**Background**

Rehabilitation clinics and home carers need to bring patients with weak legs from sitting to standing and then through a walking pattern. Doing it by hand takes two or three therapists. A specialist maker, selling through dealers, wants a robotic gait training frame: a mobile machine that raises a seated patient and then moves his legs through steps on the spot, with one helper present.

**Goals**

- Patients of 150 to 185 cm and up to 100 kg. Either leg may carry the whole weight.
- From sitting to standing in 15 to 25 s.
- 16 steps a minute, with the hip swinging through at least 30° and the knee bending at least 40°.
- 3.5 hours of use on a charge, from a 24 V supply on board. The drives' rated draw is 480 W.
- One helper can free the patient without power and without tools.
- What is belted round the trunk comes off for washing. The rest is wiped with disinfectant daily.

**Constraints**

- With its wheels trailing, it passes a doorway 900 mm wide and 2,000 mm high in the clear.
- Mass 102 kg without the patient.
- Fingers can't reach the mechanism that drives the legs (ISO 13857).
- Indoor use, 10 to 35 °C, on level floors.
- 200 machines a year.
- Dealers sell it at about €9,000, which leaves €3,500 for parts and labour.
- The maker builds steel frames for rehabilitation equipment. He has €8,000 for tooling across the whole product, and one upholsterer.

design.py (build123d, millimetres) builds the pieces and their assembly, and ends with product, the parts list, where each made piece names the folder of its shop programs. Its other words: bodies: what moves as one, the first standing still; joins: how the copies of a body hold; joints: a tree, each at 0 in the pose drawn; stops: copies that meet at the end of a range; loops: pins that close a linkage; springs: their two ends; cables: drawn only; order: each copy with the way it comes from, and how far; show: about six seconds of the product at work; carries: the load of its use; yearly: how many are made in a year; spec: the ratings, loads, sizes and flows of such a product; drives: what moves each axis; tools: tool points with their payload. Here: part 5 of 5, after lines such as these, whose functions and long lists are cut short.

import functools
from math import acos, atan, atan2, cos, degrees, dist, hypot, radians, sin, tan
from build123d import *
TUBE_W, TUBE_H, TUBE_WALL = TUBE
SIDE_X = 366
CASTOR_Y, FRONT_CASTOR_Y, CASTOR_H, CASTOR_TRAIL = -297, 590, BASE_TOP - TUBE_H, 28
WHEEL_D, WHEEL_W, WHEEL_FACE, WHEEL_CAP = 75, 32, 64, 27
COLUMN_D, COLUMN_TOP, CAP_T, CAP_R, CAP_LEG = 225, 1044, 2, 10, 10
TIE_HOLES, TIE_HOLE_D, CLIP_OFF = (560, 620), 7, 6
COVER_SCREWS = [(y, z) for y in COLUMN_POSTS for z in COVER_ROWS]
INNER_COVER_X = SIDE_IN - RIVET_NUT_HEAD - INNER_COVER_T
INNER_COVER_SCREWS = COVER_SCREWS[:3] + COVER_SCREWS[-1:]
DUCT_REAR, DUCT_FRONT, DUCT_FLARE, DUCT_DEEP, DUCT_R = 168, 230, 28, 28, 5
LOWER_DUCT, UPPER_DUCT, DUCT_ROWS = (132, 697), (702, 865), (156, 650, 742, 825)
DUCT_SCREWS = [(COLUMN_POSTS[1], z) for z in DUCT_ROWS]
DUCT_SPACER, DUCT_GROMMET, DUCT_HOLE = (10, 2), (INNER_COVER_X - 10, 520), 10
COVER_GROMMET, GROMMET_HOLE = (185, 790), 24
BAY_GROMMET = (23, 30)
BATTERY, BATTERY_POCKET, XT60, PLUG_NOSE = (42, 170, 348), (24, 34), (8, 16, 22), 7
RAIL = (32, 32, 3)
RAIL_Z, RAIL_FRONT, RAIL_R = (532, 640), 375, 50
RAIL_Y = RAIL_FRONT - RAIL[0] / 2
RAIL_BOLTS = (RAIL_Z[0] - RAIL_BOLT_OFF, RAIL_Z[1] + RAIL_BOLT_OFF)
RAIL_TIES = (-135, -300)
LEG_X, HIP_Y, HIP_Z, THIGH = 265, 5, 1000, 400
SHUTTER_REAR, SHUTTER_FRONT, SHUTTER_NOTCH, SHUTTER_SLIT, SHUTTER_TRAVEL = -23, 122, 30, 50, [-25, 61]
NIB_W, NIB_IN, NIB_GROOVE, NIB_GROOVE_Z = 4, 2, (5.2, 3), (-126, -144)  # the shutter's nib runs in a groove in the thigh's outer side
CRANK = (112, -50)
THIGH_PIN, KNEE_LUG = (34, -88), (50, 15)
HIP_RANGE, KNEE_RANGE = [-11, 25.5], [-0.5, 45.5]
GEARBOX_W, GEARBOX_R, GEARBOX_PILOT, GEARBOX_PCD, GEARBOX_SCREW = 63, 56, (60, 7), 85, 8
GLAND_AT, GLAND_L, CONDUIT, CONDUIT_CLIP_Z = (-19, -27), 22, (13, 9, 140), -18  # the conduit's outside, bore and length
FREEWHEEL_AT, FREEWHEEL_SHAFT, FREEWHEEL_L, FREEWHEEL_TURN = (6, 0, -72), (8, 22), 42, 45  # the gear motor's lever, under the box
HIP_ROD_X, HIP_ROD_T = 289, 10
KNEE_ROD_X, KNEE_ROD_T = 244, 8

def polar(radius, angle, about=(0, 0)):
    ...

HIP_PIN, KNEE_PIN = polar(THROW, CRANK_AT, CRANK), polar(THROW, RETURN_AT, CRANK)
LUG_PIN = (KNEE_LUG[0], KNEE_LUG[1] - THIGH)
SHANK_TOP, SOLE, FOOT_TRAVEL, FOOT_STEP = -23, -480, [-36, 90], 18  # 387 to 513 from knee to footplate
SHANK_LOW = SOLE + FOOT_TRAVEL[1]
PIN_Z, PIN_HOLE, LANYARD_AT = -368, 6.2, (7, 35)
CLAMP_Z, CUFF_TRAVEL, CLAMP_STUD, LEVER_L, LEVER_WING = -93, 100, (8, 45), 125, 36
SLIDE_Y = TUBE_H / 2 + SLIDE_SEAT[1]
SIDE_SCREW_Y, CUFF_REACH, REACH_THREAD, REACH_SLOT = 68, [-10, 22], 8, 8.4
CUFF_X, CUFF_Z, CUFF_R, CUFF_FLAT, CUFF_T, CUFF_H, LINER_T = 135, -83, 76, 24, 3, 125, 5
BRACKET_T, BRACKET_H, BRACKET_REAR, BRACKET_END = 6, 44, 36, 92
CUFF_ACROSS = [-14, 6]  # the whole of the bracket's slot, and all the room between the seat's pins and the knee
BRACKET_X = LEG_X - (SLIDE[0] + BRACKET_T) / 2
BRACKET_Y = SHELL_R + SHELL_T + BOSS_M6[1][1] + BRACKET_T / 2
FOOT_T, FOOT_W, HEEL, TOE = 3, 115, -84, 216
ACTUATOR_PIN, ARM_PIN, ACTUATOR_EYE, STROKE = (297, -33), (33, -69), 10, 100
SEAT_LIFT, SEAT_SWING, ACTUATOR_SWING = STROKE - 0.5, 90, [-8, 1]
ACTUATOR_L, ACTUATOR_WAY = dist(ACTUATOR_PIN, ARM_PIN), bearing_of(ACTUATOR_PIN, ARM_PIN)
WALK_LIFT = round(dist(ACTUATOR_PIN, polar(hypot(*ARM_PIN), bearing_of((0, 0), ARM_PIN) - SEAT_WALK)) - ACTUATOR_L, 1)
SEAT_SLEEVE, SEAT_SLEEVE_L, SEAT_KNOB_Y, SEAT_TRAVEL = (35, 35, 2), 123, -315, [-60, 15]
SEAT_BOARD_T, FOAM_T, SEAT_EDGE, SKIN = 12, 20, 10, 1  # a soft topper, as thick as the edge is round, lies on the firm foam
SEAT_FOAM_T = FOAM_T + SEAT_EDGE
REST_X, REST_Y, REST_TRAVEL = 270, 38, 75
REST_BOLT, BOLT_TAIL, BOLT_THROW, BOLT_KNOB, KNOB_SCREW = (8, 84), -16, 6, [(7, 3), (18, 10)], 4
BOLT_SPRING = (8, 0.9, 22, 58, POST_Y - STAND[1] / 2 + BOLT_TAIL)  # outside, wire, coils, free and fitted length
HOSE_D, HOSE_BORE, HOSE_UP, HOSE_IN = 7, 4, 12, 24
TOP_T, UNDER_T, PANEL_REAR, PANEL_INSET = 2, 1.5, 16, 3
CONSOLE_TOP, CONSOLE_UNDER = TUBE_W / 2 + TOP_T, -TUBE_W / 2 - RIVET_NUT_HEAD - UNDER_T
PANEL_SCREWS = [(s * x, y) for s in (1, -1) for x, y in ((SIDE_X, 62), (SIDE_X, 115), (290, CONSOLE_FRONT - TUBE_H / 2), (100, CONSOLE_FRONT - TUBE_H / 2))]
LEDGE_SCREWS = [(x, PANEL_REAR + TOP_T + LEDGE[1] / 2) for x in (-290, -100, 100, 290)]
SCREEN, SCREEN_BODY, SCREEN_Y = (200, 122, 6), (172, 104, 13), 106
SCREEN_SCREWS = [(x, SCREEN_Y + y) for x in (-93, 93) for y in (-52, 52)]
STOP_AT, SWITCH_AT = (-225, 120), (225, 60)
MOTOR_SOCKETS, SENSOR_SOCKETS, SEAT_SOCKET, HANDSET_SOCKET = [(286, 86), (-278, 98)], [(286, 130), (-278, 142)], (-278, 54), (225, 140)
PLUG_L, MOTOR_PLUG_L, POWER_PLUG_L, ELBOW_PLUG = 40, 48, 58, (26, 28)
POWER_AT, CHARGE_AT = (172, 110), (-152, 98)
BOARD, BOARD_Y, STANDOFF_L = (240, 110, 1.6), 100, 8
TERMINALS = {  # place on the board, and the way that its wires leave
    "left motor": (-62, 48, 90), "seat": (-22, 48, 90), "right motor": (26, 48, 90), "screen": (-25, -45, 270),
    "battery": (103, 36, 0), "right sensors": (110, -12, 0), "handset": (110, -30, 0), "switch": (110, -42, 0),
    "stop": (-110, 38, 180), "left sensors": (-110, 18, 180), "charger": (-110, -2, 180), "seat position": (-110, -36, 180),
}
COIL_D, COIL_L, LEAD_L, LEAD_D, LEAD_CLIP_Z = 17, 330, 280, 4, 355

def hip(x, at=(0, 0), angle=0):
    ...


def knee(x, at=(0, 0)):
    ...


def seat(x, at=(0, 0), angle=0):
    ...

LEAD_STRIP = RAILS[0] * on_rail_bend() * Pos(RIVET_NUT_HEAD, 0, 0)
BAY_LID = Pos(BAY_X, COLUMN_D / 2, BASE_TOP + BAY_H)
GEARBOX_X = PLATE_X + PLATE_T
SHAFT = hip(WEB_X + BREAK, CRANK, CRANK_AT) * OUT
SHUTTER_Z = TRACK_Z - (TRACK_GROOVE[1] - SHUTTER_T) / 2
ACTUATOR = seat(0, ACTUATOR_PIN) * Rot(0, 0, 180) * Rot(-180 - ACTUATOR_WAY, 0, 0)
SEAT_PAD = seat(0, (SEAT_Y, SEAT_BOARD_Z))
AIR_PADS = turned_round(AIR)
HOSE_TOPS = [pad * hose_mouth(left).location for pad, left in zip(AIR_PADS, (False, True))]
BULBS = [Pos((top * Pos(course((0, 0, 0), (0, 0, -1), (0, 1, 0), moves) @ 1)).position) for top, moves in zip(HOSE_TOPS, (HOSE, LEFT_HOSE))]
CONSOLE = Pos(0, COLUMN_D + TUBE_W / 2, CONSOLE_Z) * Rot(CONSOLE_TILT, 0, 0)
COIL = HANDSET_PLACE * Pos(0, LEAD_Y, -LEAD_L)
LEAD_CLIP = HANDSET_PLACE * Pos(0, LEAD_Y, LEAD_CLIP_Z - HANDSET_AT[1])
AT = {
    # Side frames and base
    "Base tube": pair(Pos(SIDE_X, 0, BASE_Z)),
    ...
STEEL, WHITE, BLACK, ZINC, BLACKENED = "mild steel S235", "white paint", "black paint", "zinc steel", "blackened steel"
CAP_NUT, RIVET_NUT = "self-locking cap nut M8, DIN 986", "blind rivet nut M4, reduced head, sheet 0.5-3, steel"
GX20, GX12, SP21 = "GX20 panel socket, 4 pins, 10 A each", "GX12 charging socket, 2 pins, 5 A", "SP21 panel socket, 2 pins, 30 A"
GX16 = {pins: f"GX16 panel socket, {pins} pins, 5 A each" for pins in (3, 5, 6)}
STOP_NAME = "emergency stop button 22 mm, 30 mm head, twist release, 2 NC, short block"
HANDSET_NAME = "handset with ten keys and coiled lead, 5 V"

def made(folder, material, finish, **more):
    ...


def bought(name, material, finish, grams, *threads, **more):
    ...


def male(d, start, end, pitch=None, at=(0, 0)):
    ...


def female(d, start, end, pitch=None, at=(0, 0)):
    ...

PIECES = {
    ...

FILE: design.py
    "Air pad backing": made("air_pad_backing", "foam", "black foam"),  # closed-cell, so that its edges can be wiped
    "Belt clasp": bought("cam buckle 50, 2.5 kN, a clip for webbing", "zinc", "black paint", 60),
    "Air pad wedge": made("air_pad_wedge", "foam", "black foam"),  # closed-cell too
    "Air pad back": made("air_pad_back", "leather", "#18181a leather"),  # vinyl leathercloth
    "Right air pad face": made("right_air_pad_face", "leather", "#18181a leather"),  # vinyl leathercloth
    "Left air pad face": made("left_air_pad_face", "leather", "#18181a leather"),  # vinyl leathercloth
    "Air pad piping": bought("upholstery piping 3, by the metre", "rubber", "black rubber", 6),
    "Right bladder": bought("rubber air bladder 240 x 150, port in its side", "rubber", "black rubber", 70),
    "Left bladder": bought("rubber air bladder 240 x 150, port in its end", "rubber", "black rubber", 70),
    "Right hose": bought("rubber hose 4 x 7", "rubber", "black rubber", 8, flexible=True, tube=HOSE_D),
    "Left hose": bought("rubber hose 4 x 7", "rubber", "black rubber", 8, flexible=True, tube=HOSE_D),
    "Bulb": bought("inflation bulb with check valve and release screw", "rubber", "black rubber", 40),
    "Hose bracket": made("hose_bracket", STEEL, BLACK),
    "Bracket nut": made("clamp_boss", STEEL, WHITE),
    "Bracket screw": {"bought": "ISO7380 M6x12", "finish": ZINC},
    "Hose spacer": bought("spacer 5.3 x 9 x 6", "steel", BLACKENED, 2),
    "Hose clamp": made("hose_clamp", STEEL, BLACK),
    "Hose clamp screw": {"bought": "ISO7380 M5x12", "finish": ZINC},
    # Console
    "Console arm": made("console_arm", STEEL, WHITE),
    "Console elbow": made("console_elbow", STEEL, WHITE),
    "Console bow": made("console_bow", STEEL, WHITE),
    "Console top": made("console_top", STEEL, WHITE),
    "Console ledge": made("console_ledge", STEEL, WHITE),
    "Right push handle": made("right_push_handle", STEEL, WHITE),
    "Left push handle": made("left_push_handle", STEEL, WHITE),
    "Right handle sleeve": bought("foam rubber handle sleeve 22 x 190", "rubber", "black rubber", 30),
    "Left handle sleeve": bought("foam rubber handle sleeve 22 x 190", "rubber", "black rubber", 30),
    "Console arm cap": bought("rounded tube cap 45 x 25", "LDPE", "white plastic", 15),
    "Arm sleeve": made("arm_sleeve", STEEL, WHITE),
    "Console bolt": {"bought": "ISO7380 M8x80", "finish": ZINC},
    "Console nut": {"bought": "ISO7040 M8"},
    "Console panel": made("console_panel", STEEL, WHITE),
    "Panel nut": bought(RIVET_NUT, "zinc steel", ZINC, 1.1, female(4, -5.5, -10)),
    "Panel screw": {"bought": "ISO7380 M4x12", "finish": ZINC},
    "Standoff": {"bought": "STANDOFF M3x8"},
    "Controller board": made("controller_board", "FR4", "green"),
    "Board screw": {"bought": "ISO7380 M3x6", "finish": ZINC},
    "Socket": bought(GX16[6], "brass, nickel plated", "nickel", 11, male(16, 0, 11.5, 1)),
    "Socket nut": bought(GX16[6], "brass, nickel plated", "nickel", 2, female(16, 0, 2.5, 1)),
    "Motor socket": bought(GX20, "brass, nickel plated", "nickel", 16, male(20, 0, 11.5, 1)),
    "Motor socket nut": bought(GX20, "brass, nickel plated", "nickel", 3, female(20, 0, 2.5, 1)),
    "Seat socket": bought(GX16[5], "brass, nickel plated", "nickel", 11, male(16, 0, 11.5, 1)),
    "Seat socket nut": bought(GX16[5], "brass, nickel plated", "nickel", 2, female(16, 0, 2.5, 1)),
    "Handset socket": bought(GX16[3], "brass, nickel plated", "nickel", 11, male(16, 0, 11.5, 1)),
    "Handset socket nut": bought(GX16[3], "brass, nickel plated", "nickel", 2, female(16, 0, 2.5, 1)),
    "Power socket": bought(SP21, "PA6", "black plastic", 14, male(21, 0, 11.5, 1)),
    "Power socket nut": bought(SP21, "PA6", "black plastic", 2, female(21, 0, 2.5, 1)),
    "Charge socket": bought(GX12, "brass, nickel plated", "nickel", 6, male(12, 0, 11.5, 1)),
    "Charge socket nut": bought(GX12, "brass, nickel plated", "nickel", 2, female(12, 0, 2.5, 1)),
    "Plug": bought("GX16 keyed cable plug, 6 contacts, 5 A each", "zinc alloy, nickel plated", "nickel", 23, female(16, 5, 11.5, 1)),
    "Motor plug": bought("GX20 keyed cable plug, 4 contacts, 10 A each, two to a pole", "zinc alloy, nickel plated", "nickel", 34, female(20, 5, 11.5, 1)),
    "Seat plug": bought("GX16 keyed cable plug, 5 contacts, 5 A each", "zinc alloy, nickel plated", "nickel", 23, female(16, 5, 11.5, 1)),
    "Handset plug": bought("GX16 keyed moulded plug, right-angled, 3 contacts", "PVC", "white plastic", 15, female(16, 5, 11.5, 1)),
    "Power plug": bought("SP21 keyed cable plug, 2 contacts, 30 A", "PA6", "black plastic", 28, female(21, 5, 11.5, 1)),
    "Screen": bought("7 inch capacitive touch screen, serial, 5 V 2.5 W", "glass and ABS", "black plastic", 330, *[female(3, 0, 5, at=(x, y - SCREEN_Y)) for x, y in SCREEN_SCREWS]),
    "Screen screw": {"bought": "ISO7380 M3x6", "finish": ZINC},
    "Stop button": bought(STOP_NAME, "PA6", "red plastic", 45, male(22, 0, -13, 1.5)),
    "Stop button nut": bought(STOP_NAME, "PA6", "grey plastic", 4, female(22, 0, 2.5, 1.5)),
    "Main switch": bought("snap-in rocker switch 19 x 13, 24 V 6 A", "PA6", "black plastic", 5),
    "Handset holder": made("handset_holder", STEEL, WHITE),
    "Handset case": bought(HANDSET_NAME, "ABS", "white plastic", 110),
    "Handset keys": bought(HANDSET_NAME, "silicone", "#2a9fd8 plastic", 10),
    "Coiled lead": bought(HANDSET_NAME, "TPU", "white plastic", 45),
    "Lead clip": bought("self-adhesive stand-off clip for 4 mm cable", "PA6", "white plastic", 3),
}


SIDES = {"right": 1, "left": -1}
X, Y, Z = (1, 0, 0), (0, 1, 0), (0, 0, 1)


def every(*names):
    return [f"{name}-{k + 1}" for name in names for k in range(len(AT[name]))]


def of(side, *names):
    """The copies on one side."""
    found = []
    for name in names:
        if name in AT:
            both = every(name)
            found += both[:len(both) // 2] if side == "right" else both[len(both) // 2:]
        else:
            found += every(f"{side.title()} {name.lower()}")
    return found


def point(place, *local):
    return [round(v, 3) for v in (place * Pos(*local or (0, 0, 0))).position]


def heading(place, *local):
    return [round(v, 5) for v in (place * Pos(*local)).position - place.position]


def back(way):
    return [-v for v in way]


def joined(kind, first, second):
    """One copy with each of several, or several in turn."""
    count = max(len(first), len(second))
    return [[first[k * len(first) // count], second[k * len(second) // count], kind] for k in range(count)]


def put(copies, way=None, travel=40, **more):
    return {"put": copies, **({"from": list(way), "travel": travel} if way else {}), **more}


def group(name, *steps):
    return {"group": name, "steps": list(steps)}


def hinge(name, on, moves, at, axis=X, **more):
    return {"name": name, "type": "hinge", "on": on, "moves": moves, "at": at, "axis": list(axis), **more}


def slide(name, on, moves, at, axis, travel, **more):
    return {"name": name, "type": "slide", "on": on, "moves": moves, "at": at, "axis": list(axis), "range": travel if isinstance(travel, list) else [0, travel], **more}


def stops(joint, travel, *between):
    return [{"joint": joint, "at": end, "between": list(between)} for end in (travel if isinstance(travel, list) else (0, travel))]


SEAT_UP, STEPPING = {"seat lift": SEAT_LIFT}, {"seat lift": WALK_LIFT}
PUSH = heading(ACTUATOR, 0, 1, 0)
BODIES = {
    "frame": every("Base tube"),
    "seat arm": [*every("Seat arm", "Seat hub", "Arm cap", "Arm lug", "Arm plug", "Seat stop", "Seat bush"), "Actuator pin-2", "Actuator washer-2", "Actuator screw-2"],
    "seat": every("Seat sleeve", "Knob boss", "Seat knob", "Seat plate", "Seat board", "Seat lining", "Seat foam", "Seat topper", "Seat cover", "Seat tee nut", "Seat screw"),
    "actuator": every("Actuator case"),
    "actuator rod": every("Actuator rod"),
}

JOINTS = [
    hinge("actuator swing", "frame", "actuator", point(ACTUATOR), range=ACTUATOR_SWING),
    slide("seat lift", "actuator", "actuator rod", point(ACTUATOR, 0, ACTUATOR_L / 2, 0), PUSH, SEAT_LIFT),
    hinge("seat swing", "frame", "seat arm", point(seat(0)), back(X), range=[0, SEAT_SWING]),
    slide("seat reach", "seat arm", "seat", point(AT["Seat sleeve"][0]), Y, SEAT_TRAVEL, holds_by=["Seat knob-1", "Seat arm-1"]),
]
LOOPS = [{"between": ["actuator rod", "seat arm"], "at": point(seat(0, ARM_PIN)), "axis": list(X)}]
STOPS = [
    {"joint": "seat reach", "at": SEAT_TRAVEL[0], "between": ["Seat knob-1", "Seat arm-1"]},
    {"joint": "seat reach", "at": SEAT_TRAVEL[1], "between": ["Seat knob-1", "Seat stop-1"]},
]
DRIVES = [{"joint": "seat lift", "by": ["Actuator case-1", "Actuator rod-1"], "rated": 6000, "peak": 6000, "speed": 5, "brake": True}]  # a self-locking screw with a wrap spring
TOOLS = [{"on": "Seat cover-1", "at": point(SEAT_PAD, 0, 0, SEAT_BOARD_T + SEAT_FOAM_T), "payload_kg": 100}]
SPRINGS = []
JOINS = [
    *joined("weld", of("right", "Rear post", "Front post"), every("Battery lid")),
    *joined("glue", every("Battery"), every("Battery cushion")),
    *joined("press", every("Battery"), every("Battery plug")),
    *joined("snap", ["Front post-1", "Lead strip-1"], every("Cable clip")),
    *joined("crimp", every("Rail"), every("Strip nut")),
    *joined("snap", every("Battery lid"), every("Battery grommet")),
    *joined("weld", every("Rail") * 2, every("Rail foot")),
    *joined("weld", every("Rail"), every("Rail post")),
    *joined("weld", every("Rail"), every("Rail sleeve")),
    *joined("tie", ["Rail-1"], every("Cable tie")),
    *joined("weld", every("Beam plate"), every("Seat beam", "Beam strut")),
    *joined("weld", every("Seat beam"), every("Beam strut", "Pivot cheek")),
    *joined("weld", every("Beam strut"), every("Actuator lug")),
    *joined("weld", every("Seat arm"), every("Seat hub", "Arm cap", "Arm lug")),  # the seams round the hub are dressed flush
    *joined("press", every("Seat arm"), every("Arm plug", "Seat stop")),
    *joined("press", every("Seat hub"), every("Seat bush")),
    *joined("weld", every("Seat sleeve"), every("Knob boss", "Seat plate")),
    *joined("glue", every("Seat board"), every("Seat foam", "Seat cover")),  # covers are stapled under their boards
    *joined("sew", every("Seat cover"), every("Seat lining")),
    *joined("glue", every("Seat foam"), every("Seat topper")),
    *joined("weld", every("Left box wrap"), every("Bracket nut")),
    *joined("sew", every("Trunk pad"), every("Trunk pad face")),
    *joined("sew", every("Trunk pad face"), every("Belt loop")),
    *joined("sew", every("Trunk pad face"), every("Long belt", "Front belt")),  # on the bench; the belts' ends are then threaded through the tabs and their clasps
    *joined("clamp", every("Belt clasp"), ["Long belt-1", "Front belt-1", "Short belt-1", "Front belt-1"]),
    *joined("tie", every("Belt buckle"), every("Long belt", "Short belt")),  # each belt is doubled back round one of the buckle's adjusting bars, which grips it
    *joined("weld", every("Console elbow"), every("Console arm")),
    *joined("weld", every("Console arm"), every("Arm sleeve")),
    *joined("weld", every("Console elbow"), every("Right push handle", "Left push handle")),
    *joined("crimp", every("Console bow") * len(PANEL_SCREWS) + every("Console ledge") * len(LEDGE_SCREWS), every("Panel nut")),
    *joined("weld", every("Console bow"), every("Console elbow", "Console top")),
    *joined("weld", every("Console top"), every("Right push handle", "Left push handle", "Console ledge")),
    *joined("press", every("Console arm"), every("Console arm cap")),
    *joined("press", every("Console panel"), every("Standoff")),
    *joined("snap", every("Console top"), every("Main switch")),
    *joined("weld", ["Column cover-1"], every("Handset holder")),
    *joined("glue", ["Column cover-1"], every("Lead clip")),
    *joined("rests", every("Handset case"), every("Handset holder")),
]
# Every screw without a self-locking nut is fitted with medium threadlocker.
SIDE_JOINS = [
    ("weld", "Base tube", "Rear post", "Front post", "Brace", "Brace web", "Front nut", "Bar spigot"), ("press", "Base tube", "Base plug"), ("weld", "Bar spigot", "Spigot insert"),
    ("weld", "Rear post", "Column cap", "Loop handle", "Hip wall"), ("weld", "Front post", "Column cap", "Brace", "Hip wall", "Post sleeve"), ("weld", "Brace", "Brace web"),
    ("weld", "Hip wall", "Pillar"), ("weld", "Drive plate", "Outer floor"),
    ("snap", "Inner cover", "Cover grommet"), ("glue", "Inner cover", "Conduit clip"), ("snap", "Lower duct", "Duct grommet"),
    ("weld", "Rear leg", "Leg nut", "Leg insert", "Leg pad"), ("press", "Rear leg", "Leg plug"),  # nuts, inserts and sleeves are dressed flush
    ("weld", "Box wrap", "Box side", "Inner floor", "Box boss", "Stand nut"),
    ("weld", "Crankshaft", "Crank web"), ("weld", "Tail pin", "Tail web"),  # pressed in, then welded in the web's groove and dressed flush
    ("press", "Crank web", "Crank dowel"), ("press", "Tail web", "Tail dowel"),  # the dowel holes of a crank are reamed as a set
    ("weld", "Inner plate", "Plate tie"), ("press", "Inner plate", "Tail bush"),
    ("press", "Hip rod", "Small end bush"), ("press", "Knee rod", "Knee rod bush"),
    ("weld", "Thigh", "Hip hub", "Thigh lug", "Thigh vane", "Knee hub"), ("weld", "Thigh lug", "Thigh boss"),  # 5 mm fillets round the lug, ground smooth at its foot; 4 mm on both sides of the boss
    ("press", "Hip hub", "Bearing outer"), ("press", "Knee hub", "Knee bush"),
    ("weld", "Shank barrel", "Inner cheek"),  # TIG, all round in the barrel's bevel, and dressed flush before the tubes go on
    ("weld", "Shank barrel", "Shank", "Shank head"), ("weld", "Shank", "Shank sleeve", "Slide seat"), ("press", "Shank head", "Shank plug"),
    ("press", "Shank", "Foot stop"), ("weld", "Inner cheek", "Knee stud"), ("crimp", "Lock pin", "Pin lanyard"), ("weld", "Foot bar", "Inner shank", "Footplate"),
    ("sew", "Foot strap", "Strap pad"), ("clamp", "Strap clasp", "Foot strap"), ("tie", "Strap loop", "Foot strap"),  # looped through, and sewn or closed by the clasp
    ("weld", "Cuff slide", "Cuff arm"), ("press", "Clamp plate", "Slide pin"),
    ("weld", "Shin shell", "Shell boss", "Shell lug"), ("weld", "Shin bracket", "Bracket gusset"), ("press", "Shin bracket", "Guide pin"),
    ("sew", "Cuff", "Cuff liner", "Outer strap", "Inner strap"), ("tie", "Cuff buckle", "Outer strap", "Inner strap"),  # the outer strap is gripped by the buckle's adjusting bar
    ("weld", "Stand flange", "Rear stand", "Front stand"), ("weld", "Stand tie", "Rear stand", "Front stand"), ("weld", "Rest tray", "Rear rest post", "Front rest post", "Grip post"),
    ("glue", "Grip post", "Hand grip"), ("glue", "Pad board", "Pad foam", "Pad cover"), ("glue", "Pad foam", "Pad topper"),
    ("glue", "Air pad backing", "Box side", "Air pad wedge"),  # hook tape on the box side, so that the pad peels off
    ("glue", "Air pad wedge", "Air pad back"), ("sew", "Air pad face", "Air pad back", "Air pad piping"), ("glue", "Bladder", "Hose"), ("press", "Hose", "Bulb"),
    ("glue", "Push handle", "Handle sleeve"),
]

for side, s in SIDES.items():
    on_side = functools.partial(of, side)
    crank, hip_rod, knee_rod, thigh, lower, foot, pin, slider, cuff, castor = (f"{side} {name}" for name in ("crank", "hip rod", "knee rod", "thigh", "shank", "foot", "lock pin", "cuff slider", "cuff", "castor"))
    shutter, freewheel, bracket, front, rest, bolt = (f"{side} {name}" for name in ("shutter", "freewheel", "cuff bracket", "front castor", "rest", "rest bolt"))
    big_ends = on_side("Big end bush")
    BODIES |= {
        crank: on_side("Gearbox output", "Crankshaft", "Crank web", "Key", "Shaft washer", "Shaft screw", "Crank journal", "Crank dowel", "Return crank", "Rod post", "Crank screw",
                       "Tail web", "Tail pin", "Tail dowel", "Tail screw"),
        hip_rod: on_side("Hip rod", "Small end bush") + big_ends[:1],
        knee_rod: on_side("Knee rod", "Knee rod bush") + big_ends[1:],
        shutter: on_side("Shutter"),
        freewheel: on_side("Freewheel lever"),
        thigh: on_side("Thigh", "Hip hub", "Thigh lug", "Thigh boss", "Thigh vane", "Thigh washer", "Thigh nut", "Knee hub", "Knee bush", "Bearing outer"),
        lower: on_side("Shank", "Shank barrel", "Shank head", "Shank plug", "Shank sleeve", "Slide seat", "Foot stop", "Inner cheek", "Outer cheek", "Knee stud", "Stud washer", "Stud nut",
                       "Cheek bolt", "Cheek nut", "Knee pivot", "Knee cap", "Knee screw", "Clamp lever", "Clamp plate", "Slide pin"),
        foot: on_side("Inner shank", "Foot bar", "Footplate", "Foot strap", "Strap pad", "Strap clasp", "Strap loop", "Loop rivet"),
        pin: on_side("Lock pin", "Pin lanyard"),
        slider: on_side("Cuff slide", "Cuff arm"),
        bracket: on_side("Shin bracket", "Bracket gusset", "Guide pin", "Reach knob"),
        cuff: on_side("Wing screw", "Shin shell", "Shell boss", "Shell lug", "Cuff", "Cuff liner", "Cuff nut", "Cuff screw", "Outer strap", "Inner strap", "Cuff buckle"),
        castor: on_side("Castor fork", "Castor pedal", "Castor axle"),  # the pedal that locks wheel and swivel is drawn fixed
        f"{castor} wheel": on_side("Castor hub", "Castor tyre"),
        front: on_side("Front fork", "Front axle"),
        f"{front} wheel": on_side("Front hub", "Front tyre"),
        rest: on_side("Rear rest post", "Front rest post", "Rest tray", "Grip post", "Hand grip", "Pad board", "Pad foam", "Pad topper", "Pad cover", "Pad tee nut", "Pad screw"),
        bolt: on_side("Rest bolt", "Bolt knob", "Knob screw"),
    }
    hip_rod_x, knee_rod_x = s * (HIP_ROD_X + HIP_ROD_T / 2), s * (KNEE_ROD_X + KNEE_ROD_T / 2)
    reach_clamp, spring = on_side("Reach knob", "Cuff arm"), AT["Bolt spring"][s < 0]
    JOINTS += [
        hinge(crank, "frame", crank, point(hip(s * (GEARBOX_X + GEARBOX_W / 2), CRANK)), after=STEPPING),
        hinge(f"{side} hip", "frame", thigh, point(hip(s * LEG_X)), range=HIP_RANGE, after=STEPPING),
        hinge(f"{side} knee", thigh, lower, point(knee(s * LEG_X)), back(X), range=KNEE_RANGE, after=STEPPING),
        hinge(hip_rod, crank, hip_rod, point(hip(hip_rod_x, HIP_PIN)), after=STEPPING),
        hinge(knee_rod, crank, knee_rod, point(hip(knee_rod_x, KNEE_PIN)), after=STEPPING),
        slide(pin, lower, pin, point(knee(s * LEG_X, (0, PIN_Z))), back(Y), 40, loose=True),  # its balls lock it until its button is pressed
        slide(f"{side} leg length", lower, foot, point(knee(s * LEG_X, (0, SHANK_LOW))), Z, FOOT_TRAVEL, after={pin: 40}, holds_by=on_side("Lock pin", "Inner shank")),
        slide(f"{cuff} height", lower, slider, point(knee(s * LEG_X, (SLIDE_Y, CLAMP_Z))), back(Z), CUFF_TRAVEL, holds_by=on_side("Clamp plate", "Cuff slide")),
        slide(f"{cuff} reach", slider, bracket, point(knee(s * (BRACKET_X + BRACKET_T / 2), (SIDE_SCREW_Y, CLAMP_Z))), Y, CUFF_REACH, holds_by=reach_clamp),
        slide(f"{cuff} across", bracket, cuff, point(knee(s * CUFF_X, (BRACKET_Y, CLAMP_Z))), (s, 0, 0), CUFF_ACROSS, holds_by=on_side("Wing screw", "Shin bracket")),
        slide(shutter, "frame", shutter, point(hip(s * LEG_X, (SHUTTER_SLIT, SHUTTER_Z))), Y, SHUTTER_TRAVEL, after=STEPPING),
        hinge(freewheel, "frame", freewheel, point(AT["Freewheel lever"][s < 0]), (0, 0, s), range=[0, FREEWHEEL_TURN]),
        hinge(f"{castor} swivel", "frame", castor, [s * SIDE_X, CASTOR_Y, CASTOR_H], Z),
        hinge(f"{castor} wheel", castor, f"{castor} wheel", [s * SIDE_X, CASTOR_Y - CASTOR_TRAIL, WHEEL_D / 2]),
        hinge(f"{front} swivel", "frame", front, [s * SIDE_X, FRONT_CASTOR_Y, CASTOR_H], Z),
        hinge(f"{front} wheel", front, f"{front} wheel", [s * SIDE_X, FRONT_CASTOR_Y - CASTOR_TRAIL, WHEEL_D / 2]),
        slide(bolt, "frame", bolt, point(spring), back(Y), BOLT_THROW),
        slide(f"{rest} height", "frame", rest, point(AT["Front stand"][s < 0]), Z, REST_TRAVEL, after={bolt: BOLT_THROW}, holds_by=on_side("Rest bolt", "Front rest post")),
    ]
    LOOPS += [
        {"between": [hip_rod, thigh], "at": point(hip(hip_rod_x, THIGH_PIN)), "axis": list(X)},
        {"between": [knee_rod, lower], "at": point(hip(knee_rod_x, LUG_PIN)), "axis": list(X)},
        {"between": [thigh, shutter], "type": "slot", "at": point(hip(s * (LEG_X + (TUBE_W - NIB_IN) / 2), (0, SHUTTER_Z))), "axis": list(X), "along": list(Z)},
    ]
    STOPS += stops(f"{side} leg length", FOOT_TRAVEL, *on_side("Foot stop", "Inner shank")) + stops(f"{cuff} across", CUFF_ACROSS, *on_side("Wing screw", "Shin bracket"))
    STOPS += stops(f"{rest} height", REST_TRAVEL, *on_side("Post stop", "Rear rest post")) + stops(bolt, BOLT_THROW, *on_side("Bolt knob", "Stand tie"))
    STOPS += [{"joint": f"{cuff} height", "at": end, "between": on_side(name, "Cuff slide")} for end, name in ((0, "Slide pin"), (CUFF_TRAVEL, "Clamp lever"))]
    STOPS += [{"joint": f"{cuff} reach", "at": end, "between": on_side(name, "Cuff arm")} for end, name in zip(CUFF_REACH, ("Guide pin", "Reach knob"))]
    SPRINGS.append({"copy": on_side("Bolt spring")[0], "from": ["frame", point(spring, 0, 0, BOLT_SPRING[-1])], "to": [bolt, point(spring)]})
    DRIVES.append({"joint": crank, "by": on_side("Gearbox", "Gearbox output"), "rated": 70, "peak": 105, "speed": 60, "brake": True})  # the self-locking worm is the brake
    TOOLS.append({"on": on_side("Footplate")[0], "at": point(knee(s * CUFF_X, (20, SOLE + FOOT_T))), "payload_kg": 50})  # half of the heaviest patient
    JOINS += [join for kind, first, *others in SIDE_JOINS for other in others for join in joined(kind, on_side(first), on_side(other))]
    JOINS += joined("press", on_side("Hip rod", "Knee rod"), big_ends) + joined("weld", on_side("Rear stand", "Front stand"), on_side("Belt tab"))
    JOINS += joined("weld", on_side("Lower duct", "Upper duct"), on_side("Duct spacer"))
    JOINS += [[on_side("Rear post", "Front post")[y > COLUMN_D / 2], nut, "crimp"] for (y, _), nut in zip(COVER_SCREWS + INNER_COVER_SCREWS + DUCT_SCREWS, on_side("Cover nut"))]


def side_steps(side):
    """A side frame with its drive and its leg."""
    on_side, out, inward = functools.partial(of, side), [SIDES[side], 0, 0], [-SIDES[side], 0, 0]
    big_ends, knee_bushes = on_side("Big end bush"), on_side("Knee bush")
    bearings = list(zip(on_side("Bearing inner"), on_side("Bearing outer")))
    spacers, loops = on_side("Duct spacer"), on_side("Strap loop")

    def along_own_axes(name, way):
        return [put([copy], heading(place, 0, 0, way), 15) for copy, place in zip(every(name), AT[name]) if copy in on_side(name)]

    return [
        group(f"{side} hip rod", put(on_side("Hip rod")), put(big_ends[:1], out, 15), put(on_side("Small end bush"), inward, 15)),
        group(f"{side} knee rod", put(on_side("Knee rod")), put(big_ends[1:], out, 15), put(on_side("Knee rod bush"), inward, 15)),
        group(f"{side} tail", put(on_side("Tail web")), put(on_side("Tail pin"), inward, 15), put(on_side("Tail dowel"), out)),
        group(f"{side} crankshaft",
              put(on_side("Crank web")), put(on_side("Crankshaft"), out, 15), put(on_side("Crank dowel"), inward), put(on_side("Key"), heading(SHAFT, 0, 1, 0), 10),
              put(on_side("Crank journal"), inward), put([f"@{side} hip rod"], inward), put(on_side("Return crank"), inward), put(on_side("Crank screw"), out, 45),
              put(on_side("Rod post"), inward), put([f"@{side} knee rod"], inward), put([f"@{side} tail"], inward, 60), put(on_side("Tail screw"), inward, 60)),
        group(f"{side} thigh",
              put(on_side("Thigh")), put(on_side("Hip hub"), Z), put(on_side("Knee hub"), back(Z)), put(on_side("Thigh lug"), Y), put(on_side("Thigh boss"), out), put(on_side("Thigh vane"), back(Y)),
              put(list(bearings[0]), inward, 15), put(on_side("Bearing spacer"), out, 60), put(list(bearings[1]), out, 15), put(knee_bushes[:1], out, 15), put(knee_bushes[1:], inward, 15)),
        group(f"{side} inner plate", put(on_side("Inner plate")), put(on_side("Plate tie"), out, 15), put(on_side("Tail bush"), out, 15)),
        group(f"{side} linkage",
              put([f"@{side} crankshaft"]), put(on_side("Shutter"), back(Y), 80), put([f"@{side} thigh"], inward, 100), put(on_side("Thigh washer"), out), put(on_side("Thigh nut"), out)),
        group(f"{side} inner cheek", put(on_side("Inner cheek")), put(on_side("Knee stud"), out, 15)),
        group(f"{side} slide", put(on_side("Cuff slide")), put(on_side("Cuff arm"), Y)),
        group(f"{side} clamp", put(on_side("Clamp plate")), put(on_side("Slide pin"), back(Y), 15)),
        group(f"{side} shank",
              put(on_side("Shank barrel")), put([f"@{side} inner cheek"], inward), put(on_side("Shank"), back(Z)), put(on_side("Shank head"), Z), put(on_side("Shank sleeve"), Y), put(on_side("Slide seat"), Y),
              put(on_side("Shank plug"), Z), put([f"@{side} slide"], back(Z), 200), put([f"@{side} clamp"], Y, 100), put(on_side("Clamp lever"), back(Y), 50)),
        group(f"{side} drive",
              put(on_side("Drive plate")), put(on_side("Outer floor"), back(Z)), put(on_side("Outer track"), inward), put(on_side("Outer track rivet"), back(Z), 15),
              put(on_side("Gearbox", "Leg motor", "Motor gland", "Conduit", "Gearbox output", "Freewheel lever"), out, 45), put(on_side("Gearbox screw"), inward),
              put(on_side("Hip axle"), inward, 10), put(on_side("Axle washer"), out), put(on_side("Axle screw"), out),
              put([f"@{side} linkage"], inward, 110), put(on_side("Shaft washer"), out), put(on_side("Shaft screw"), out),
              put(on_side("Axle spacer"), inward), put([f"@{side} inner plate"], inward, 110), put(on_side("Tie screw"), out),
              put([f"@{side} shank"], inward, 70), put(on_side("Stud washer"), out, 20), put(on_side("Stud nut"), out, 20), put(on_side("Knee pivot"), inward, 80),
              put(on_side("Outer cheek"), out, 15), put(on_side("Knee cap"), out, 15), put(on_side("Cheek bolt"), inward, 80), put(on_side("Knee screw", "Cheek nut"), out, 20)),
        group(f"{side} foot",
              put(on_side("Foot bar")), put(on_side("Inner shank"), Z), put(on_side("Footplate"), Z), put(loops[::2], inward, 10), put(loops[1::2], out, 10), *along_own_axes("Loop rivet", 1),
              put(on_side("Strap clasp")[:1], back(Y)), put(on_side("Strap clasp")[1:], Z), put(on_side("Foot strap"), in_place="threaded"), put(on_side("Strap pad")[:1], Y, 10), put(on_side("Strap pad")[1:], back(Z), 10)),
        group(f"{side} shell", put(on_side("Shin shell")), put(on_side("Shell boss", "Shell lug"), Y)),
        group(f"{side} bracket", put(on_side("Shin bracket")), put(on_side("Bracket gusset"), Z), put(on_side("Guide pin"), out, 15)),
        group(f"{side} cuff",
              put(on_side("Cuff")), put(on_side("Cuff buckle"), back(Y)), put(on_side("Outer strap", "Inner strap"), in_place="threaded"), *along_own_axes("Cuff nut", -1),
              put(on_side("Cuff liner"), Z, 140), put([f"@{side} shell"], Y), *along_own_axes("Cuff screw", 1), put([f"@{side} bracket"], Y, 80), put(on_side("Wing screw"), Y)),
        group(f"{side} box",
              put(on_side("Box wrap")), put(on_side("Stand nut"), back(Z), 15), *([put(every("Bracket nut"), back(Y), 15)] if side == "left" else []),
              put(on_side("Box side"), inward), put(on_side("Inner floor"), back(Z)), put(on_side("Box boss"), out),
              put(on_side("Inner track"), Z), put(on_side("Inner track rivet"), back(Z), 15)),
        group(f"{side} castor", put(on_side("Castor stem", "Castor fork", "Castor pedal", "Castor axle", "Castor hub", "Castor tyre"))),
        group(f"{side} rear leg", put(on_side("Rear leg")), put(on_side("Leg nut", "Leg pad"), back(Z)), put(on_side("Leg insert"), Z), put(on_side("Leg plug"), back(Y)), put([f"@{side} castor"], back(Z), 20)),
        group(f"{side} front castor", put(on_side("Front stem", "Front fork", "Front axle", "Front hub", "Front tyre"))),
        group(f"{side} lower duct", put(on_side("Lower duct")), put(spacers[:2], out), put(on_side("Duct grommet"), back(Y), 10)),
        group(f"{side} upper duct", put(on_side("Upper duct")), put(spacers[2:], out)),
        group(f"{side} side",
              put(on_side("Base tube")), put(on_side("Front nut"), back(Z)), put(on_side("Rear post", "Front post"), Z), put(on_side("Column cap"), Z), put(on_side("Post sleeve"), Y),
              put(on_side("Brace"), out, 60), put(on_side("Brace web"), out), put(on_side("Loop handle"), back(Y)), put(on_side("Bar spigot"), inward), put(on_side("Spigot insert"), back(Z)),
              put(on_side("Hip wall"), inward), put(on_side("Pillar"), inward), *([put(every("Battery lid"), inward, 60)] if side == "right" else []),
              put(on_side("Base plug"), Y), *along_own_axes("Cover nut", 1), put([f"@{side} rear leg"], back(Y), 140), put(on_side("Leg screw"), Z, 15), put([f"@{side} front castor"], back(Z), 20),
              put(on_side("Inner cover"), inward), put(on_side("Inner cover screw", "Cover grommet"), inward, 15),
              put([f"@{side} drive"], inward, 100), put(on_side("Plate screw"), inward), put(on_side("Conduit clip"), back(Z), 140),
              put([f"@{side} lower duct", f"@{side} upper duct"], Y, 100), put(on_side("Duct screw"), inward, 45),
              put([f"@{side} foot"], back(Z), 160), put(on_side("Foot stop"), inward, 50), put(on_side("Lock pin", "Pin lanyard"), back(Y)),
              put([f"@{side} cuff"], inward), put(on_side("Reach knob"), out, 15),
              put([f"@{side} box"], inward, 130), put(on_side("Box screw"), out, 20), put(on_side("Side washer"), inward), put(on_side("Axle end screw"), inward)),
        group(f"{side} stand", put(on_side("Stand flange")), put(on_side("Rear stand", "Front stand"), Z), put(on_side("Stand tie"), out), put(on_side("Belt tab"), inward)),
        group(f"{side} arm pad", put(on_side("Pad board")), put(on_side("Pad tee nut"), Z), put(on_side("Pad foam"), Z), put(on_side("Pad topper"), Z), put(on_side("Pad cover"), Z, 70)),
        group(f"{side} rest",
              put(on_side("Rest tray")), put(on_side("Rear rest post", "Front rest post"), back(Z)), put(on_side("Grip post"), Z),
              put([f"@{side} arm pad"], Z, 110), put(on_side("Pad screw"), back(Z)), put(on_side("Hand grip"), Z, 70)),
        group(f"{side} air pad",
              put(on_side("Air pad back")), put(on_side("Bladder"), inward), put(on_side("Air pad face"), inward, 60), put(on_side("Air pad piping"), inward),
              put(on_side("Hose"), heading(HOSE_TOPS[side == "left"], 0, 0, -1), 30), put(on_side("Bulb"), back(Z)), put(on_side("Air pad wedge"), out), put(on_side("Air pad backing"), out)),
    ]


def closing_steps(side):
    on_side, out, inward = functools.partial(of, side), [SIDES[side], 0, 0], [-SIDES[side], 0, 0]
    return [
        put(["@right cover"] if side == "right" else on_side("Column cover"), out), put(on_side("Cover screw"), out), put([f"@{side} air pad"], inward),
        put([f"@{side} stand"], Z), put(on_side("Stand screw"), Z, 15), put([f"@{side} rest"], Z, 170), put(on_side("Post stop"), inward, 45), put(on_side("Post stop nut"), out, 15),
        put(on_side("Bolt spring"), Y, 160), put(on_side("Rest bolt"), Y, 115), put(on_side("Bolt knob"), out, 15), put(on_side("Knob screw"), out, 25),
    ]


def into_columns(nut):
    return [put(of(side, nut), path=[[0, -12, 0], [50 * s, 0, 0]]) for side, s in SIDES.items()]


FACE = heading(CONSOLE, 0, 0, 1)
SOCKETS = ("Socket", "Motor socket", "Seat socket", "Handset socket", "Power socket", "Charge socket")
ORDER = [
    *side_steps("right"), *side_steps("left"),
    group("right cover", put(["Column cover-1"]), put(every("Handset holder"), X)),
    group("rails", put(["Rail-1"]), put(every("Rail post"), Z), put(["Rail-2"], Z), put(every("Rail sleeve"), Y), put(every("Rail foot"), back(Y))),
    group("beam", put(every("Beam plate")), put(every("Seat beam"), back(Y)), put(every("Beam strut"), back(Z)),
          *[put(of(side, "Pivot cheek", "Actuator lug"), [s, 0, 0]) for side, s in SIDES.items()]),
    group("seat arm", put(every("Seat arm")), put(every("Seat hub"), X), put(every("Arm cap"), Z), put(every("Arm lug"), Y),
          put(every("Arm plug"), back(Y)), put(every("Seat stop"), X), *[put(of(side, "Seat bush"), [s, 0, 0]) for side, s in SIDES.items()]),
    group("seat pad", put(every("Seat board")), put(every("Seat tee nut"), Z), put(every("Seat foam"), Z), put(every("Seat topper"), Z), put(every("Seat cover"), Z, 60), put(every("Seat lining"), back(Z))),
    group("seat", put(every("Seat sleeve")), put(every("Knob boss"), back(Z)), put(every("Seat plate"), Z), put(["@seat pad"], Z), put(every("Seat screw"), back(Z))),
    group("seat lift",
          put(["@beam"]), put(["@seat arm"], back(Y), 80), put(every("Seat pivot"), X, 65), put(every("Pivot washer"), back(X)), put(every("Pivot screw"), back(X)),
          put(every("Actuator case", "Actuator rod"), heading(ACTUATOR, 0, 0, -1), 60), put(every("Actuator pin"), X, 60), put(every("Actuator washer"), back(X)), put(every("Actuator screw"), back(X)),
          put(["@seat"], back(Y), 130), put(every("Seat knob"), back(Z), 50)),
    group("panel",
          put(every("Console panel")), put(every("Standoff"), back(FACE)), put(every("Controller board"), FACE), put(every("Board screw"), FACE),
          put(every(*SOCKETS), FACE), put(every(*[f"{name} nut" for name in SOCKETS]), back(FACE))),
    group("console",
          put(every("Console bow")), put(every("Console elbow"), heading(CONSOLE, 0, -1, 0)), put(every("Console arm"), back(Z)), put(every("Arm sleeve"), Y, 50), put(every("Console top"), FACE, 60),
          put(every("Console ledge"), back(FACE)), put(every("Right push handle", "Left push handle"), FACE, 60), put(every("Console arm cap"), back(Z)),
          *[put(of(side, "Handle sleeve"), along=of(side, "Push handle")[0]) for side in SIDES],
          put(every("Screen", "Stop button", "Main switch"), FACE), put(every("Screen screw", "Stop button nut"), back(FACE)),
          put(every("Panel nut"), back(FACE), 15), put(["@panel"], back(FACE)), put(every("Panel screw"), back(FACE))),
    group("rear belt", put(["Trunk pad-1"]), put(["Trunk pad face-1"], back(Y)), put(every("Long belt"), Z, 150), put(every("Belt loop")[:2], back(Y))),
    group("front belt", put(["Trunk pad-2"]), put(["Trunk pad face-2"], Y), put(every("Front belt"), Z, 150), put(every("Belt loop")[2:], Y)),
    group("battery", put(every("Battery")), put(every("Battery cushion"), X)),
    put(every("Cross bar")), *[put([f"@{side} side"], [s, 0, 0], 80) for side, s in SIDES.items()], put(every("Bar screw"), back(Z), 15),
    put(["@rails"], Y), put(every("Rail bolt"), Y), *into_columns("Rail nut"), put(every("Hose bracket"), Y), put(every("Bracket screw"), Y, 15),
    put(["@seat lift"], path=[[0, -3, 0], [0, 0, 900]]), put(every("Beam bolt"), Y, 50), put(every("Beam nut"), back(Y), 15),
    put(["@console"], Y), put(every("Console bolt"), Y, 85), *into_columns("Console nut"),
    *[put(every(name), heading(LEAD_STRIP, 1, 0, 0), 15) for name in ("Strip nut", "Lead strip", "Strip screw")],
    put(every("Battery grommet"), Z), put(["@battery"], X, 60), put(every("Battery plug"), path=[[0, 0, PLUG_NOSE + 1], [60, 0, 0]]), put(every("Cable clip"), back(Y), 15),
    put(every("Plug", "Motor plug", "Seat plug", "Power plug", "Handset plug"), back(FACE), 20), put(every("Cable tie"), in_place="tied"),
    *closing_steps("right"), *closing_steps("left"),
    *[put(every(name), back(Y), 13) for name in ("Hose spacer", "Hose clamp", "Hose clamp screw")],
    put(every("Handset case", "Handset keys", "Coiled lead"), path=[[0, 0, 20], [40, 0, 0]]), put(every("Lead clip"), X),
    put(every("Belt buckle"), back(Y)), put(every("Belt clasp"), Z, 60), put(["@rear belt", "@front belt"], in_place="threaded"), put(every("Short belt"), in_place="threaded"),
]


def cable(d, *points, finish="black rubber"):
    """Each point is a place and a heading, on the frame unless a body is named first."""
    return {"d": d, "finish": finish, "through": [list(p) if len(p) == 3 else ["frame", *p] for p in points]}


def into_plug(name, copy, length):
    return point(AT[name][copy], 0, 0, length), FACE


def out_of_duct(s, x, name, copy, length):
    """Between the upper duct's spacers, out of its mouth, and in a hanging loop to a plug."""
    end, way = into_plug(name, copy, length)
    low = [(s * x + 2 * end[0]) / 3, end[1] - 24, end[2] - 44]
    return ([s * x, 233, 822], [0, 0.35, 1]), ([s * x, 243, UPPER_DUCT[1]], [0, 0.35, 1]), ([s * (x - 3), 272, UPPER_DUCT[1] + 20], [-0.2 * s, 1, 0]), (low, [(end[0] - s * x) / 90, 1, 0]), (end, way)


def through_cover(s, off):
    """Slantwise through the inner cover's grommet."""
    return [s * INNER_COVER_X, COVER_GROMMET[0], COVER_GROMMET[1] + off], [-0.75 * s, 0.65, 0.1]


def to_board(d, start, way, terminal, *via):
    """Inside the console; a lead to the board's front or rear edge runs along that edge."""
    x, y, turn_to = TERMINALS[terminal]
    level, toward = CONSOLE_UNDER + STANDOFF_L + BOARD[2] + 4, 1 if x > start[0] else -1
    if turn_to % 180:
        via += (((x - 30 * toward, BOARD_Y + (BOARD[1] / 2 + 12) * sin(radians(turn_to)), level), (toward, 0, 0)),)
    on_the_way = [(point(CONSOLE, *at), heading(CONSOLE, *ahead)) for at, ahead in via]
    end = point(CONSOLE, x, BOARD_Y + y, level), heading(CONSOLE, *polar(1, turn_to + 180), 0)
    return cable(d, (point(CONSOLE, *start), heading(CONSOLE, *way)), *on_the_way, end)


def from_socket(d, at, terminal):
    toward = -1 if at[0] > 0 else 1
    return to_board(d, (*at, CONSOLE_UNDER + UNDER_T + 9), Z, terminal, ((at[0] + 22 * toward, at[1], 4), (toward, 0, 0)))


def leg_cables(s):
    """The motor's lead, and that of the encoder and its home switch."""
    copy, (x, z), gland = int(s < 0), DUCT_GROMMET, AT["Motor gland"][s < 0]
    return [
        cable(6, (point(gland), back(Z)), (point(gland, 0, 0, -GLAND_L - CONDUIT[2]), back(Z)), ([s * 326, 72, z + 18], [0.1 * s, 0.75, -0.65]), ([s * x, DUCT_REAR - 25, z], Y), ([s * x, DUCT_REAR + 3, z], Y),
              ([s * 328, 196, z + 28], [-0.1 * s, 0, 1]), ([s * 321, 196, DUCT_ROWS[1]], Z), ([s * 321, 198, DUCT_ROWS[2]], [0, 0.15, 1]), *out_of_duct(s, 321, "Motor plug", copy, MOTOR_PLUG_L)),
        cable(4, (point(hip(s * SIDE_X, polar(GEARBOX_R, -70, CRANK))), back(Z)), ([s * SIDE_X, 146, 825], [0, 0.3, -1]), through_cover(s, 4), ([s * 330, 212, 798], [-0.15 * s, 1, 0.35]),
              *out_of_duct(s, 328, "Plug", copy, PLUG_L)),
    ]


# Supply: the 24 V 20 Ah pack has its own protection board and 35 A fuse. A 2 x 2.5 mm2 lead runs from its XT60 plug to the SP21 socket and the board's 30 A fuse.
#   The controller measures the pack: it beeps and shows a warning at a quarter of the charge, and then only brings the legs home and lowers the seat.
#   24 V control rail, 1 A: behind the main switch. It feeds the home switches, the 5 and 12 V converters and, through one NC contact of the stop button each, the two relays' coils.
#   24 V motor rail, 20 A, 30 A for moments: behind two 30 A relays in series, so that the stop button cuts all three drives even if one of them welds.
#     A resistor charges the rail before they close, and the controller reads the rail and the link between them, so it won't start with a welded contact.
#   5 V rail, 1 A: the converter feeds the controller, the touch screen (0.5 A), the handset and the motors' Hall encoders.
#   12 V rail, 0.5 A: the six half-bridge gate drivers.
# Each leg motor (10 A, 15 A peak): its own H-bridge with two gate drivers, a 15 A fuse, a 6 mm lead and a GX20 plug (20 A a pole).
#   A shunt in the motor's lead and an amplifier give 0.1 V/A, or 0.35 N m a count; the controller stops at a set rise over the last stride's torque (a spasm).
# Each encoder and its home switch: controller inputs, and a 4 mm lead to a 6-pin plug.
# Seat actuator (4 A): the third H-bridge, a 7 A fuse, and a 5 mm lead along the lower rail and up the strip, which also reaches its potentiometer.
#   The legs run only while the seat stands in its stepping place, and the seat moves only while both legs are home.
# Without power the worms hold all three drives. To free the patient, the helper pulls the freewheel lever under each hip box and swings the leg straight,
#   then lowers the seat by the actuator's collar; neither needs a tool.
# Screen: the controller's serial port. Handset: a key ladder on an analogue input. Charger (29.4 V, 2 A): the GX12 socket, fused, to the pack.
UNDER_RAIL = RAIL_Z[0] - RAIL[1] / 2 - 2.8
IN_CLIPS = [(point(place, 0, -CLIP_OFF, 0), Z) for place in AT["Cable clip"]]
CABLES = [
    cable(7, (point(AT["Battery plug"][0], 0, 0, XT60[2]), Z), (point(BAY_LID, *BAY_GROMMET, 8), Z),
          *IN_CLIPS[:2], ([SIDE_X, 176, RAIL_BOLTS[1]], [0, -0.4, 1]), ([SIDE_X, 158, 755], [0, 0.1, 1]), through_cover(1, -3), ([332, 212, 791], [0, 1, 0.4]),
          *out_of_duct(1, 335, "Power plug", 0, POWER_PLUG_L)),
    *leg_cables(1), *leg_cables(-1),
    cable(5, ("actuator", point(ACTUATOR, 31, 54, -10), heading(ACTUATOR, 1, 0, 0)), ([-80, 325, 490], [-0.5, 0.8, 0.3]), *[([x, RAIL_Y, UNDER_RAIL], back(X)) for x in RAIL_TIES],
          ([-345, 366, UNDER_RAIL - 2], [-1, 0.1, 0]), ([-374, 362, 540], [-0.1, -0.15, 1]), *IN_CLIPS[2:], ([-362, 370, 838], [0.7, 0.15, 0.7]), ([-312, 350, 858], [0.85, -0.5, 0.1]),
          into_plug("Seat plug", 0, PLUG_L)),
    cable(LEAD_D, (point(COIL, 0, 0, -COIL_L), back(Z)), (point(LEAD_CLIP, 0, 0, -10), back(Z)), ([397, 230, 322], [-0.4, 1, -0.1]), ([SIDE_X, 246, 320], back(X)), ([332, 246, 360], Z),
          ([332, 246, 680], Z), ([300, 300, 830], [-0.4, 0.35, 0.85]),
          (point(AT["Handset plug"][0], 0, *ELBOW_PLUG), heading(AT["Handset plug"][0], 0, -1, 0)), finish="white plastic"),
    *[from_socket(3.5, (POWER_AT[0], POWER_AT[1] + off), "battery") for off in (-3, 3)], from_socket(3, CHARGE_AT, "charger"),
    *[from_socket(4, at, f"{side} motor") for side, at in zip(SIDES, MOTOR_SOCKETS)], *[from_socket(3, at, f"{side} sensors") for side, at in zip(SIDES, SENSOR_SOCKETS)],
    from_socket(3, SEAT_SOCKET, "seat"), from_socket(2, SEAT_SOCKET, "seat position"), from_socket(3, HANDSET_SOCKET, "handset"),
    to_board(3, (*SWITCH_AT, CONSOLE_TOP - 11), back(Z), "switch"),
    to_board(3, (STOP_AT[0] + 11, STOP_AT[1], CONSOLE_TOP - 26), X, "stop"),
    to_board(3, (40, SCREEN_Y - SCREEN_BODY[1] / 2, CONSOLE_TOP - 10), back(Y), "screen"),
]

STRIDE = {"right crank": 360, "left crank": 540}
product = {
    "name": "Robotic gait training frame",
    "yearly": 200,
    "pieces": PIECES,
    "bodies": BODIES,
    "joins": JOINS,
    "joints": JOINTS,
    "loops": LOOPS,
    "stops": STOPS,
    "springs": SPRINGS,
    "drives": DRIVES,
    "tools": TOOLS,
    "cables": CABLES,
    "order": ORDER,
    "show": [{"move": SEAT_UP, "seconds": 1.2}, {"move": STEPPING, "seconds": 0.3}, {"move": {"left crank": 180}, "seconds": 3, "steady": True}, {"move": STRIDE, "seconds": 6, "steady": True}],
    "carries": [{"on": ["Seat cover-1"], "newtons": 1000}, {"on": ["Footplate-1"], "newtons": 1000}, {"on": every("Pad cover"), "newtons": 500}],
    "spec": {"size": [None, 780, None], "grams": 102000, "volts": 24, "watts": 480, "run_hours": 3.5,
             "flows": [{"of": "air", "bar": 0.2, "in": point(bulb, 0, 0, -40), "out": point(pad, 0, 0, 20), "bore": 3} for bulb, pad in zip(BULBS, AIR_PADS)]},
}
